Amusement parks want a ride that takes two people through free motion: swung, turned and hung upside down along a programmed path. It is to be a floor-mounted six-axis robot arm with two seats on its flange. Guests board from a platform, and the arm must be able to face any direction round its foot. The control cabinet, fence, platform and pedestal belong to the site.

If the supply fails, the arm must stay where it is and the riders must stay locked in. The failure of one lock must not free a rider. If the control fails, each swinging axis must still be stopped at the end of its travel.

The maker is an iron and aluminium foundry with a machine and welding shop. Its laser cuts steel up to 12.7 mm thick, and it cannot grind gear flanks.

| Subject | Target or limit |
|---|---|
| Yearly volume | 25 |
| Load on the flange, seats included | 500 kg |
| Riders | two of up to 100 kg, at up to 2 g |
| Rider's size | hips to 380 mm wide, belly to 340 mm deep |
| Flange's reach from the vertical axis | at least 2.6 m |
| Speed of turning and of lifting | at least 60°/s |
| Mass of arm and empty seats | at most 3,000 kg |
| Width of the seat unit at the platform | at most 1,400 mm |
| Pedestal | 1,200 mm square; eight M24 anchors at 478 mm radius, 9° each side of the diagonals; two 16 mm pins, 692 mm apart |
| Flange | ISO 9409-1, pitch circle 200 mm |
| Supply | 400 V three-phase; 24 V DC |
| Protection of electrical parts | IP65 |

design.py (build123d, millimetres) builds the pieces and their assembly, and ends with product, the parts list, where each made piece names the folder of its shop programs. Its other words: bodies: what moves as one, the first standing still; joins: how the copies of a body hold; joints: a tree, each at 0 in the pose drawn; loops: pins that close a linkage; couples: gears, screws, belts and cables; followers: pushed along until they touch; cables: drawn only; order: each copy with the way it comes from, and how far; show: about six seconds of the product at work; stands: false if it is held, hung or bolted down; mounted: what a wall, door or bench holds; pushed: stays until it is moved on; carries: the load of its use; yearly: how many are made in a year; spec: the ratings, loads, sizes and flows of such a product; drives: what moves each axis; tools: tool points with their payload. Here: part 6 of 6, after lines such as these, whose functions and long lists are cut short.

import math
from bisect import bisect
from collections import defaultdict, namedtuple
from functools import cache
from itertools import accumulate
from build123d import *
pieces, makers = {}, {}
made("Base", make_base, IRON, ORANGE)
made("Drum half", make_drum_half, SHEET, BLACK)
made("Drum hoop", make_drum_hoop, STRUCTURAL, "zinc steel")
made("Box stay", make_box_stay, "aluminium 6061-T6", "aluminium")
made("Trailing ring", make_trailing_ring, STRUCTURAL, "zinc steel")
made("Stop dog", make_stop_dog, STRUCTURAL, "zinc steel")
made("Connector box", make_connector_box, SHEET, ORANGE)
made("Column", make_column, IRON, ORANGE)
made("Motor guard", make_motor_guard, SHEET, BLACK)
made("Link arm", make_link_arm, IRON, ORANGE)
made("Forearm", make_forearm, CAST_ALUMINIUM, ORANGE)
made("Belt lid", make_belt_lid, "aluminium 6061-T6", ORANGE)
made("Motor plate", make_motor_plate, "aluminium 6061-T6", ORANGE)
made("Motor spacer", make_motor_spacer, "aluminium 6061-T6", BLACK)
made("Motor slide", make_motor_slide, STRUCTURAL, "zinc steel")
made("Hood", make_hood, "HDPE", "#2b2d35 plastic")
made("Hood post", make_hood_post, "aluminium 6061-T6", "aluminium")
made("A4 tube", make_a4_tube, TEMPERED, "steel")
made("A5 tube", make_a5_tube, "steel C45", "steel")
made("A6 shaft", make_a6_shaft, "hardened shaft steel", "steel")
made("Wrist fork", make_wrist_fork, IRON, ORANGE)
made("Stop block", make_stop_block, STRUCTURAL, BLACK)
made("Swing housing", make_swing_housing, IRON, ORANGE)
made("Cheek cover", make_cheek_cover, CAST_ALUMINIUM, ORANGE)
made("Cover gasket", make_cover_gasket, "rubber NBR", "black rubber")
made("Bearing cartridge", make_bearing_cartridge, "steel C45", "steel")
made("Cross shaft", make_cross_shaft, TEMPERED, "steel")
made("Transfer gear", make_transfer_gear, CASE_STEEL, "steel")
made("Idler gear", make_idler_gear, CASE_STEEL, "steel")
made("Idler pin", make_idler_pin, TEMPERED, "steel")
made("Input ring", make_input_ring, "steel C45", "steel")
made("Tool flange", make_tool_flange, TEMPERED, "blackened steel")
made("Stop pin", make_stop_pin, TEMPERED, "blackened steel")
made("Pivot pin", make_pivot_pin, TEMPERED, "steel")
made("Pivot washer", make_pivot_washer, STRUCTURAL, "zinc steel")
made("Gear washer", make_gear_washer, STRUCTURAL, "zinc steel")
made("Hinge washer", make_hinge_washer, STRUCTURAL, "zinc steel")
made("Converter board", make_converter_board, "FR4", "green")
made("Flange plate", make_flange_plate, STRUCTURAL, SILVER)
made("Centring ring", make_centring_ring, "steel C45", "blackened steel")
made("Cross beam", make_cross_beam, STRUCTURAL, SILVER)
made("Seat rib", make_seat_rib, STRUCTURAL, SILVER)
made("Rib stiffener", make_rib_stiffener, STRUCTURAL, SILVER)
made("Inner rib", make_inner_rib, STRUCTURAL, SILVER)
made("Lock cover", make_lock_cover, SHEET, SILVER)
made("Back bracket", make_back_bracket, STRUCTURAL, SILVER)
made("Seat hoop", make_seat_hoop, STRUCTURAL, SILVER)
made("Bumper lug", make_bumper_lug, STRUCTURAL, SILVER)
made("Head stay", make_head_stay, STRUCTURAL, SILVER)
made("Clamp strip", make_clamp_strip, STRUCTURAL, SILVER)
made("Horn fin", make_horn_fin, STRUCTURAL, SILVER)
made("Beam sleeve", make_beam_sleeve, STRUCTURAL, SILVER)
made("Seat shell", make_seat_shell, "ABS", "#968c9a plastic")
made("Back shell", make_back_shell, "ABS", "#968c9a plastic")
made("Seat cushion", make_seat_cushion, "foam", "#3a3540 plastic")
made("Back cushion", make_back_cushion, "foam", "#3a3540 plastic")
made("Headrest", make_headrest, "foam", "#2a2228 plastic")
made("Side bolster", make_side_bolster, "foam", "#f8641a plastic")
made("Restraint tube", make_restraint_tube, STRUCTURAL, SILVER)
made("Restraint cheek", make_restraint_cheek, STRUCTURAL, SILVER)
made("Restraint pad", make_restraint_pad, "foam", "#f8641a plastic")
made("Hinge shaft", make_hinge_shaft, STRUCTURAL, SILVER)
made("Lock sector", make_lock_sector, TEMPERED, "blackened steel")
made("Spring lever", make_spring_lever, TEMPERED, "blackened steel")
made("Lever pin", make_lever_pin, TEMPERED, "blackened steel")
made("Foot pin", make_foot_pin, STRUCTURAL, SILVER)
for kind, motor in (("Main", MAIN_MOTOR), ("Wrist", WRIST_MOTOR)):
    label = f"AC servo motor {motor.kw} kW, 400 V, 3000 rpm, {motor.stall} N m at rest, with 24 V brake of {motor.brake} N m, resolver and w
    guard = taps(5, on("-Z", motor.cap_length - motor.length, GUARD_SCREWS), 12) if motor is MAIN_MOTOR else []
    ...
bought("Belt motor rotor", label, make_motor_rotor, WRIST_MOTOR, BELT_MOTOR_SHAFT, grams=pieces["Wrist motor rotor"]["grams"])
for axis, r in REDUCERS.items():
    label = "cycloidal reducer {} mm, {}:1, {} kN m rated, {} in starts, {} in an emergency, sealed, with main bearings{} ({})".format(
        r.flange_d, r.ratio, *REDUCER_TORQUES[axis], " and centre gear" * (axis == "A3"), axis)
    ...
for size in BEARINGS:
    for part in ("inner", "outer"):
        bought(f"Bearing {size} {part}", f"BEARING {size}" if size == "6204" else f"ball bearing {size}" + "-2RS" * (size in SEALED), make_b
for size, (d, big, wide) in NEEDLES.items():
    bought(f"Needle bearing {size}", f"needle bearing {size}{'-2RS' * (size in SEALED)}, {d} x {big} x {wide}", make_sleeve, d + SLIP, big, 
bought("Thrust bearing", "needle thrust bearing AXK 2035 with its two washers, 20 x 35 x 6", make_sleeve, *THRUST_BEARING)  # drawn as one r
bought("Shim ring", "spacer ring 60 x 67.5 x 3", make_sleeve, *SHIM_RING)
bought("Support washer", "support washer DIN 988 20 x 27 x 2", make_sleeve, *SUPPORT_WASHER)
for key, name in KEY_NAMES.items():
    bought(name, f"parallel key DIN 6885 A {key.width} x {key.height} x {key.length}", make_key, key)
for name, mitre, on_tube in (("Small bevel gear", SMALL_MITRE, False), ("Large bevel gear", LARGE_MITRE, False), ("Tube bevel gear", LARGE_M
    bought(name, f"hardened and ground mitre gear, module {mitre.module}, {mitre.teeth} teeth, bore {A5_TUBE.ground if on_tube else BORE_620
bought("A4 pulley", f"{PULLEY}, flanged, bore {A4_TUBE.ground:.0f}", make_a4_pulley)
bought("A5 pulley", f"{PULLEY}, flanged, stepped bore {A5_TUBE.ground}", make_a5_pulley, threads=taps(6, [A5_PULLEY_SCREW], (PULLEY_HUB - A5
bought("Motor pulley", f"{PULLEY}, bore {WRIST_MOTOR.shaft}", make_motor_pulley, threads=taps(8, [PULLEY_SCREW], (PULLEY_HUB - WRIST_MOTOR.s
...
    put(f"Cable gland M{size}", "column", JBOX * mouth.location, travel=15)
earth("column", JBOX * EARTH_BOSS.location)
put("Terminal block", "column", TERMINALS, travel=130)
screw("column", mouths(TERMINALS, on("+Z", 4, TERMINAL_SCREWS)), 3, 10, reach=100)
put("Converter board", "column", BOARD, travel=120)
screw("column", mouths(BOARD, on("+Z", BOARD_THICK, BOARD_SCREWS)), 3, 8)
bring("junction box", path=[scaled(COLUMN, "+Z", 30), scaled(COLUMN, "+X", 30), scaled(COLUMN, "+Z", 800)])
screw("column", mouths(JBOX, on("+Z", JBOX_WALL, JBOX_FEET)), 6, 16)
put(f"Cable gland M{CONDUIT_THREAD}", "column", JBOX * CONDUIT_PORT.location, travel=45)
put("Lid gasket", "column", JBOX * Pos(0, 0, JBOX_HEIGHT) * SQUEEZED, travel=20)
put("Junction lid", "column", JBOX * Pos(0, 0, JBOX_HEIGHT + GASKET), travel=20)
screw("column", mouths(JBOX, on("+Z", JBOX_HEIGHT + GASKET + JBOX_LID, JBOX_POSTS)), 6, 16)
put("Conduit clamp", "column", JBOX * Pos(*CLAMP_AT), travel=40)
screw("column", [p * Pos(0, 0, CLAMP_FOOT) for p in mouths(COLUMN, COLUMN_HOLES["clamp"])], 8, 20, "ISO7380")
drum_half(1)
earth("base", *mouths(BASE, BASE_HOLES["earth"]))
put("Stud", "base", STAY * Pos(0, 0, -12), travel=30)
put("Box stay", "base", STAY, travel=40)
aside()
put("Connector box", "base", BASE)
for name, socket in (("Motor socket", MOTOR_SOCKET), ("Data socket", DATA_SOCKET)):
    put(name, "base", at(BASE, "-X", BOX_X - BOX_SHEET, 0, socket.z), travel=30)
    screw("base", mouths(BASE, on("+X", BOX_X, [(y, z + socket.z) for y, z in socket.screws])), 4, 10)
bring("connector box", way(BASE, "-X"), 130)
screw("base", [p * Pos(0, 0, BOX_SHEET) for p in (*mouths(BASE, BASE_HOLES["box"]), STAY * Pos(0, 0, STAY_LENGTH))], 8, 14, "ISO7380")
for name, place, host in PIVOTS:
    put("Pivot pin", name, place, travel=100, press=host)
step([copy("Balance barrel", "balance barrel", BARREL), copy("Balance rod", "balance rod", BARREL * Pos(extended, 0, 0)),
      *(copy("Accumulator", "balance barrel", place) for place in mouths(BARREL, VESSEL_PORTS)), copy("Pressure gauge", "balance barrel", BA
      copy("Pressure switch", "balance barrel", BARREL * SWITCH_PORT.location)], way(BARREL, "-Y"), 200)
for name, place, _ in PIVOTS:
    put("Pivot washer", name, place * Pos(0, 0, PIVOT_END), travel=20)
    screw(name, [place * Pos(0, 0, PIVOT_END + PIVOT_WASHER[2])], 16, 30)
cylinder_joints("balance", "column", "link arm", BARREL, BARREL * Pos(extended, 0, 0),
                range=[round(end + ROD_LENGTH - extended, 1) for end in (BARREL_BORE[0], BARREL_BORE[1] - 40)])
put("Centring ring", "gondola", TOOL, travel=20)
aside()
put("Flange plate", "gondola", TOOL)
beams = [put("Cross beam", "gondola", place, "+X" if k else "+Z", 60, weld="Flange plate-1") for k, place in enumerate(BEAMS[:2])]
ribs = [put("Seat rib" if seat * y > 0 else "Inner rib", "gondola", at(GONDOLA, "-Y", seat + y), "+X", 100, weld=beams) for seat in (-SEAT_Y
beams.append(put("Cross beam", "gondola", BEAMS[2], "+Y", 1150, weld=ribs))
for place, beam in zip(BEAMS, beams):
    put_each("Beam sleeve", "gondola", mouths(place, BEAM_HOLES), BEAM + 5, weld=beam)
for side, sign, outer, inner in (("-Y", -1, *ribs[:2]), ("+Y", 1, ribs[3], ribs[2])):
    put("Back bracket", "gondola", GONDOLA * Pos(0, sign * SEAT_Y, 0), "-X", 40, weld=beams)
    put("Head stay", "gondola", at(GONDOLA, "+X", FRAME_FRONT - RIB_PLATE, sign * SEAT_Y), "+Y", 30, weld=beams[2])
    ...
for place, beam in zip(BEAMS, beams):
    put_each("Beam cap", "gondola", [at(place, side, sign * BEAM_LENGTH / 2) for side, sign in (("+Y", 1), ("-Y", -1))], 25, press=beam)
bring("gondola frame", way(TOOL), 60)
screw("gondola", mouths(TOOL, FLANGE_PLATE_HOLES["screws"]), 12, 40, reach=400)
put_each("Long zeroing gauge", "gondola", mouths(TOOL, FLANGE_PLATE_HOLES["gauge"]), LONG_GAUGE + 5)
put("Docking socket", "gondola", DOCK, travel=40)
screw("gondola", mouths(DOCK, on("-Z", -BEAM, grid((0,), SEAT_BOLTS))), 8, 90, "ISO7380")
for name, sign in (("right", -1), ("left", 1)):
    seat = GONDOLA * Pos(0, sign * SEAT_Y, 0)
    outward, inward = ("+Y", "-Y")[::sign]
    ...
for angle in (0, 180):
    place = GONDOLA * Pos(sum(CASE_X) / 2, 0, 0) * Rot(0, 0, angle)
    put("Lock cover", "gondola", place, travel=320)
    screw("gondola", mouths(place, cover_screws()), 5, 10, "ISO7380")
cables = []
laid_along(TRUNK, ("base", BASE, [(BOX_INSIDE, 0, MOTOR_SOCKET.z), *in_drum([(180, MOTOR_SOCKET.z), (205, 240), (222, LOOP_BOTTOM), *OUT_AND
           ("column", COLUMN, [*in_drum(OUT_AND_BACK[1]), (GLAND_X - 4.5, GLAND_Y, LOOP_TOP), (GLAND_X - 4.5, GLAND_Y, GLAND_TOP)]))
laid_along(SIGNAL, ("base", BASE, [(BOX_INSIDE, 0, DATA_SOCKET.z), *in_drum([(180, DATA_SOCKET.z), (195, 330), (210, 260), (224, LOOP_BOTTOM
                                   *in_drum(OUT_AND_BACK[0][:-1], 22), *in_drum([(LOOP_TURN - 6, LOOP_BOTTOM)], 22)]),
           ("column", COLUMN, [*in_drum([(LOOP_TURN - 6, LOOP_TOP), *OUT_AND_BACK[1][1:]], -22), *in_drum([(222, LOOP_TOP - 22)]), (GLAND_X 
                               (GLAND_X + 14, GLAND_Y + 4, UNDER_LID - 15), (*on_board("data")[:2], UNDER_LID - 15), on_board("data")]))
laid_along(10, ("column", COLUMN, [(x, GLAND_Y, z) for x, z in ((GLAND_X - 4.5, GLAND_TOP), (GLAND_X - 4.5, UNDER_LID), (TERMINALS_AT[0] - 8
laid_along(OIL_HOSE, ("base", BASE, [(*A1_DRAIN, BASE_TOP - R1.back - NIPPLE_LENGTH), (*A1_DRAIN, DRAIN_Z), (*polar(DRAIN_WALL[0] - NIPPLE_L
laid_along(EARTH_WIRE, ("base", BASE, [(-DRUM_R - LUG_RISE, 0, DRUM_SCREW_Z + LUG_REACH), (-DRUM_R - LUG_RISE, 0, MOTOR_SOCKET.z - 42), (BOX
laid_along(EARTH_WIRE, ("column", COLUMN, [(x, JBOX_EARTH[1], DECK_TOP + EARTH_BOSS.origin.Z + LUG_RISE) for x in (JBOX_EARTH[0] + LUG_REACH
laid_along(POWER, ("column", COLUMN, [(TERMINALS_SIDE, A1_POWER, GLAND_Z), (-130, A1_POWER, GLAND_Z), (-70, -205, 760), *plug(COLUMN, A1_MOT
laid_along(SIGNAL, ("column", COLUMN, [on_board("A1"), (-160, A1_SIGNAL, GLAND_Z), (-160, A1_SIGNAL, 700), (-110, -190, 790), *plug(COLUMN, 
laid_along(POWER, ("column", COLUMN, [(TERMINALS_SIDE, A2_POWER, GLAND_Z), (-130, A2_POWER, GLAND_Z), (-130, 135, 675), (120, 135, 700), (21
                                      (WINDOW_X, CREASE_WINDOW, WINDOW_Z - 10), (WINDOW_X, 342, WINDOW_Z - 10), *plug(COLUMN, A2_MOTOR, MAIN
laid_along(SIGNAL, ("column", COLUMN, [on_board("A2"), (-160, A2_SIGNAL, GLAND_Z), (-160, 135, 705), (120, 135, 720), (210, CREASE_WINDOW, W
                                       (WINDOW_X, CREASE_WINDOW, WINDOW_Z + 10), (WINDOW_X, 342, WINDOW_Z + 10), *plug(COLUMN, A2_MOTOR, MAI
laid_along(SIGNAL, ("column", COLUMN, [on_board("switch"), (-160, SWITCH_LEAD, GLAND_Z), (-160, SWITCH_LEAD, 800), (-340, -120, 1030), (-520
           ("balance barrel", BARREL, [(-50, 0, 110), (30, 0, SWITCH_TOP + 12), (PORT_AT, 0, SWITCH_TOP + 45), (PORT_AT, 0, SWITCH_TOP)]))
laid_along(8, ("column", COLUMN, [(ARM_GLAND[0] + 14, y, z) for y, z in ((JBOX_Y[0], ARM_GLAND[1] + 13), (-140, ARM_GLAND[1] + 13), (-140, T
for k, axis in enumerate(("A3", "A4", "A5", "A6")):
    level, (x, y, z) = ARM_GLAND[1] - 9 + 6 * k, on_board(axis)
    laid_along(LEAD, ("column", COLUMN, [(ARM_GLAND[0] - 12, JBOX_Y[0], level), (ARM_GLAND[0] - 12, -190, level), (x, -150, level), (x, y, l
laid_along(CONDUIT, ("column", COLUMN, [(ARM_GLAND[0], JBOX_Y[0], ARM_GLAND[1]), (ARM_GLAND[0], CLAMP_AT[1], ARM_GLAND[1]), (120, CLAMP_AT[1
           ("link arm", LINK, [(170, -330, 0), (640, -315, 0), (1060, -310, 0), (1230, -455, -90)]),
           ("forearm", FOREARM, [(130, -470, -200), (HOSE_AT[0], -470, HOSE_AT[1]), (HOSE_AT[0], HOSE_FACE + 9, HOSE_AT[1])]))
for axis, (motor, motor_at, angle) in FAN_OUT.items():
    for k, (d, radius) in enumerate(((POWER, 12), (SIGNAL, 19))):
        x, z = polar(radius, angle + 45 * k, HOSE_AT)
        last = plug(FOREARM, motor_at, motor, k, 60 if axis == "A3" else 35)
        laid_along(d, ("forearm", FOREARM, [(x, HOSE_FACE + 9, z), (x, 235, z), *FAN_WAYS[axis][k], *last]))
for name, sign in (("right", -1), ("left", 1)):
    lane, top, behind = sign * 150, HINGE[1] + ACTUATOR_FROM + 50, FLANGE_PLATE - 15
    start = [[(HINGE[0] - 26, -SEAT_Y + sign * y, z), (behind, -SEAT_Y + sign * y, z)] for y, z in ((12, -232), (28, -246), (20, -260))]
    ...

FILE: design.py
if __name__ == "__main__":
    shapes = {name: makers[name]() for name in places}

    def copies(name):
        return [place * shapes[name] for place in places[name]]

    assembly = Compound(children=[
        *copies("Base"),  # Base
        *copies("Drum half"),  # Drum half
        *copies("Drum hoop"),  # Drum hoop
        *copies("Box stay"),  # Box stay
        *copies("Trailing ring"),  # Trailing ring
        *copies("Stop dog"),  # Stop dog
        *copies("Connector box"),  # Connector box
        *copies("Column"),  # Column
        *copies("Motor guard"),  # Motor guard
        *copies("Link arm"),  # Link arm
        *copies("Forearm"),  # Forearm
        *copies("Belt lid"),  # Belt lid
        *copies("Motor plate"),  # Motor plate
        *copies("Motor spacer"),  # Motor spacer
        *copies("Motor slide"),  # Motor slide
        *copies("Hood"),  # Hood
        *copies("Hood post"),  # Hood post
        *copies("A4 tube"),  # A4 tube
        *copies("A5 tube"),  # A5 tube
        *copies("A6 shaft"),  # A6 shaft
        *copies("Wrist fork"),  # Wrist fork
        *copies("Stop block"),  # Stop block
        *copies("Swing housing"),  # Swing housing
        *copies("Cheek cover"),  # Cheek cover
        *copies("Cover gasket"),  # Cover gasket
        *copies("Bearing cartridge"),  # Bearing cartridge
        *copies("Cross shaft"),  # Cross shaft
        *copies("Transfer gear"),  # Transfer gear
        *copies("Idler gear"),  # Idler gear
        *copies("Idler pin"),  # Idler pin
        *copies("Input ring"),  # Input ring
        *copies("Tool flange"),  # Tool flange
        *copies("Stop pin"),  # Stop pin
        *copies("Pivot pin"),  # Pivot pin
        *copies("Pivot washer"),  # Pivot washer
        *copies("Gear washer"),  # Gear washer
        *copies("Hinge washer"),  # Hinge washer
        *copies("Converter board"),  # Converter board
        *copies("Flange plate"),  # Flange plate
        *copies("Centring ring"),  # Centring ring
        *copies("Cross beam"),  # Cross beam
        *copies("Seat rib"),  # Seat rib
        *copies("Rib stiffener"),  # Rib stiffener
        *copies("Inner rib"),  # Inner rib
        *copies("Lock cover"),  # Lock cover
        *copies("Back bracket"),  # Back bracket
        *copies("Seat hoop"),  # Seat hoop
        *copies("Bumper lug"),  # Bumper lug
        *copies("Head stay"),  # Head stay
        *copies("Clamp strip"),  # Clamp strip
        *copies("Horn fin"),  # Horn fin
        *copies("Beam sleeve"),  # Beam sleeve
        *copies("Seat shell"),  # Seat shell
        *copies("Back shell"),  # Back shell
        *copies("Seat cushion"),  # Seat cushion
        *copies("Back cushion"),  # Back cushion
        *copies("Headrest"),  # Headrest
        *copies("Side bolster"),  # Side bolster
        *copies("Restraint tube"),  # Restraint tube
        *copies("Restraint cheek"),  # Restraint cheek
        *copies("Restraint pad"),  # Restraint pad
        *copies("Hinge shaft"),  # Hinge shaft
        *copies("Lock sector"),  # Lock sector
        *copies("Spring lever"),  # Spring lever
        *copies("Lever pin"),  # Lever pin
        *copies("Foot pin"),  # Foot pin
        *copies("Main motor casing"),  # Main motor casing
        *copies("Main motor stator"),  # Main motor stator
        *copies("Main motor rotor"),  # Main motor rotor
        *copies("Main motor brake"),  # Main motor brake
        *copies("Main motor resolver"),  # Main motor resolver
        *copies("Main motor bearing"),  # Main motor bearing
        *copies("Wrist motor casing"),  # Wrist motor casing
        *copies("Wrist motor stator"),  # Wrist motor stator
        *copies("Wrist motor rotor"),  # Wrist motor rotor
        *copies("Wrist motor brake"),  # Wrist motor brake
        *copies("Wrist motor resolver"),  # Wrist motor resolver
        *copies("Wrist motor bearing"),  # Wrist motor bearing
        *copies("Belt motor rotor"),  # Belt motor rotor
        *copies("A1 reducer case"),  # A1 reducer case
        *copies("A1 reducer output"),  # A1 reducer output
        *copies("A1 reducer input"),  # A1 reducer input
        *copies("A1 main bearing"),  # A1 main bearing
        *copies("A1 lip seal"),  # A1 lip seal
        *copies("A2 reducer case"),  # A2 reducer case
        *copies("A2 reducer output"),  # A2 reducer output
        *copies("A2 reducer input"),  # A2 reducer input
        *copies("A2 main bearing"),  # A2 main bearing
        *copies("A2 lip seal"),  # A2 lip seal
        *copies("A2 input seal"),  # A2 input seal
        *copies("A3 reducer case"),  # A3 reducer case
        *copies("A3 reducer output"),  # A3 reducer output
        *copies("A3 reducer input"),  # A3 reducer input
        *copies("A3 main bearing"),  # A3 main bearing
        *copies("A3 lip seal"),  # A3 lip seal
        *copies("A3 input seal"),  # A3 input seal
        *copies("A3 pinion bearing"),  # A3 pinion bearing
        *copies("A4 reducer case"),  # A4 reducer case
        *copies("A4 reducer output"),  # A4 reducer output
        *copies("A4 reducer input"),  # A4 reducer input
        *copies("A4 main bearing"),  # A4 main bearing
        *copies("A4 lip seal"),  # A4 lip seal
        *copies("A5 reducer case"),  # A5 reducer case
        *copies("A5 reducer output"),  # A5 reducer output
        *copies("A5 reducer input"),  # A5 reducer input
        *copies("A5 main bearing"),  # A5 main bearing
        *copies("A5 lip seal"),  # A5 lip seal
        *copies("A6 reducer case"),  # A6 reducer case
        *copies("A6 reducer output"),  # A6 reducer output
        *copies("A6 reducer input"),  # A6 reducer input
        *copies("A6 main bearing"),  # A6 main bearing
        *copies("A6 lip seal"),  # A6 lip seal
        *copies("Bearing 6204 inner"),  # Bearing 6204 inner
        *copies("Bearing 6204 outer"),  # Bearing 6204 outer
        *copies("Bearing 6010 inner"),  # Bearing 6010 inner
        *copies("Bearing 6010 outer"),  # Bearing 6010 outer
        *copies("Bearing 61912 inner"),  # Bearing 61912 inner
        *copies("Bearing 61912 outer"),  # Bearing 61912 outer
        *copies("Bearing 61824 inner"),  # Bearing 61824 inner
        *copies("Bearing 61824 outer"),  # Bearing 61824 outer
        *copies("Needle bearing HK2020"),  # Needle bearing HK2020
        *copies("Needle bearing NK38"),  # Needle bearing NK38
        *copies("Thrust bearing"),  # Thrust bearing
        *copies("Shim ring"),  # Shim ring
        *copies("Support washer"),  # Support washer
        *copies("Small key"),  # Small key
        *copies("Large key"),  # Large key
        *copies("Wide key"),  # Wide key
        *copies("Small bevel gear"),  # Small bevel gear
        *copies("Large bevel gear"),  # Large bevel gear
        *copies("Tube bevel gear"),  # Tube bevel gear
        *copies("A4 pulley"),  # A4 pulley
        *copies("A5 pulley"),  # A5 pulley
        *copies("Motor pulley"),  # Motor pulley
        *copies("Toothed belt"),  # Toothed belt
        *copies("Coupling"),  # Coupling
        *copies("Trunnion seal"),  # Trunnion seal
        *copies("Shaft seal"),  # Shaft seal
        *copies("Motor O-ring"),  # Motor O-ring
        *copies("Dowel"),  # Dowel
        *copies("Diamond pin"),  # Diamond pin
        *copies("Cover dowel"),  # Cover dowel
        *copies("Stud"),  # Stud
        *copies("Hood washer"),  # Hood washer
        *copies("Slide washer"),  # Slide washer
        *copies("Earth lug"),  # Earth lug
        *copies("Buffer"),  # Buffer
        *copies("Crush buffer"),  # Crush buffer
        *copies("Slim crush buffer"),  # Slim crush buffer
        *copies("Short zeroing gauge"),  # Short zeroing gauge
        *copies("Zeroing gauge"),  # Zeroing gauge
        *copies("Long zeroing gauge"),  # Long zeroing gauge
        *copies("Hose nipple"),  # Hose nipple
        *copies("Window plug"),  # Window plug
        *copies("Oil plug"),  # Oil plug
        *copies("Relief valve"),  # Relief valve
        *copies("Drain plug"),  # Drain plug
        *copies("Ring screw"),  # Ring screw
        *copies("Balance barrel"),  # Balance barrel
        *copies("Balance rod"),  # Balance rod
        *copies("Accumulator"),  # Accumulator
        *copies("Pressure gauge"),  # Pressure gauge
        *copies("Pressure switch"),  # Pressure switch
        *copies("Motor socket"),  # Motor socket
        *copies("Data socket"),  # Data socket
        *copies("Junction box"),  # Junction box
        *copies("Lid gasket"),  # Lid gasket
        *copies("Junction lid"),  # Junction lid
        *copies("Terminal block"),  # Terminal block
        *copies("Conduit holder"),  # Conduit holder
        *copies("Conduit clamp"),  # Conduit clamp
        *copies("Cable gland M16"),  # Cable gland M16
        *copies("Cable gland M25"),  # Cable gland M25
        *copies("Cable gland M50"),  # Cable gland M50
        *copies("Cable gland M63"),  # Cable gland M63
        *copies("Beam cap"),  # Beam cap
        *copies("Flange bearing"),  # Flange bearing
        *copies("Bolt actuator"),  # Bolt actuator
        *copies("Lock bolt"),  # Lock bolt
        *copies("Gas spring barrel"),  # Gas spring barrel
        *copies("Gas spring rod"),  # Gas spring rod
        *copies("Lever sensor"),  # Lever sensor
        *copies("Sensor nut"),  # Sensor nut
        *copies("Grab handle"),  # Grab handle
        *copies("Bumper"),  # Bumper
        *copies("Docking socket"),  # Docking socket
        *copies("Cap screw M20x80"),  # Cap screw M20x80
        *copies("Button screw M6x12"),  # Button screw M6x12
        *copies("Cap screw M8x30"),  # Cap screw M8x30
        *copies("Cap screw M12x35"),  # Cap screw M12x35
        *copies("Cap screw M16x65"),  # Cap screw M16x65
        *copies("Button screw M5x10"),  # Button screw M5x10
        *copies("Cap screw M16x70"),  # Cap screw M16x70
        *copies("Cap screw M5x12"),  # Cap screw M5x12
        *copies("Cap screw M10x50"),  # Cap screw M10x50
        *copies("Button screw M8x16"),  # Button screw M8x16
        *copies("Cap screw M6x45"),  # Cap screw M6x45
        *copies("Cap screw M16x55"),  # Cap screw M16x55
        *copies("Cap screw M16x45"),  # Cap screw M16x45
        *copies("Cap screw M12x120"),  # Cap screw M12x120
        *copies("Button screw M8x20"),  # Button screw M8x20
        *copies("Cap screw M6x25"),  # Cap screw M6x25
        *copies("Cap screw M10x35"),  # Cap screw M10x35
        *copies("Set screw M6x8"),  # Set screw M6x8
        *copies("Set screw M8x10"),  # Set screw M8x10
        *copies("Set screw M8x12"),  # Set screw M8x12
        *copies("Cap screw M10x25"),  # Cap screw M10x25
        *copies("Cap screw M10x30"),  # Cap screw M10x30
        *copies("Cap screw M6x30"),  # Cap screw M6x30
        *copies("Cap screw M10x130"),  # Cap screw M10x130
        *copies("Button screw M8x14"),  # Button screw M8x14

        *copies("Cap screw M3x10"),  # Cap screw M3x10
        *copies("Cap screw M3x8"),  # Cap screw M3x8
        *copies("Cap screw M6x16"),  # Cap screw M6x16
        *copies("Cap screw M4x10"),  # Cap screw M4x10
        *copies("Cap screw M16x30"),  # Cap screw M16x30
        *copies("Cap screw M12x40"),  # Cap screw M12x40
        *copies("Button screw M8x90"),  # Button screw M8x90
        *copies("Cap screw M8x20"),  # Cap screw M8x20
        *copies("Cap screw M8x90"),  # Cap screw M8x90
        *copies("Cap screw M6x50"),  # Cap screw M6x50
        *copies("Cap screw M12x25"),  # Cap screw M12x25
    ])

GONDOLA_KG = 200

product = {
    "name": "Two-seat passenger robot (KUKA RoboCoaster)",
    "yearly": 25,
    "pieces": pieces,
    "bodies": bodies,
    "joins": joins,
    "joints": joints,
    "couples": couples,
    "loops": loops,
    "followers": [{"joint": "trailing stop", "between": ["Stop dog-1", "Crush buffer-1", "Crush buffer-2"], "pushed": True}],
    "drives": drives,
    "tools": [{"on": "Tool flange-1", "at": point(GONDOLA, 0, 0, 0), "payload_kg": 500}],
    "cables": cables,  # the ties that hold them along deck, forearm and gondola aren't drawn
    "order": benches[0],
    "show": [{"move": {"A2": -25, "A3": 30, "A5": -30, "A6": -180}, "seconds": 1.5},
             {"move": {"A1": 95, "A2": -55, "A3": 10, "A4": 60, "A5": -70}, "seconds": 1.5},
             {"move": {"A1": 10, "A2": -20, "A3": -25, "A4": -45, "A5": 10, "A6": -330}, "seconds": 1.5},
             {"move": {"A1": -90, "A2": -10, "A3": 45, "A4": 0, "A5": -85, "A6": -180}, "seconds": 1.5}],
    "carries": [{"on": [f"Seat shell-{k}"], "newtons": 1000} for k in (1, 2)],
    "stands": False,
    "mounted": ["Base-1"],
    "spec": {"grams": (2350 + GONDOLA_KG) * 1000, "volts": 400, "ip": 65, "mates": [["Tool flange-1", "PCD 200"]]},
}
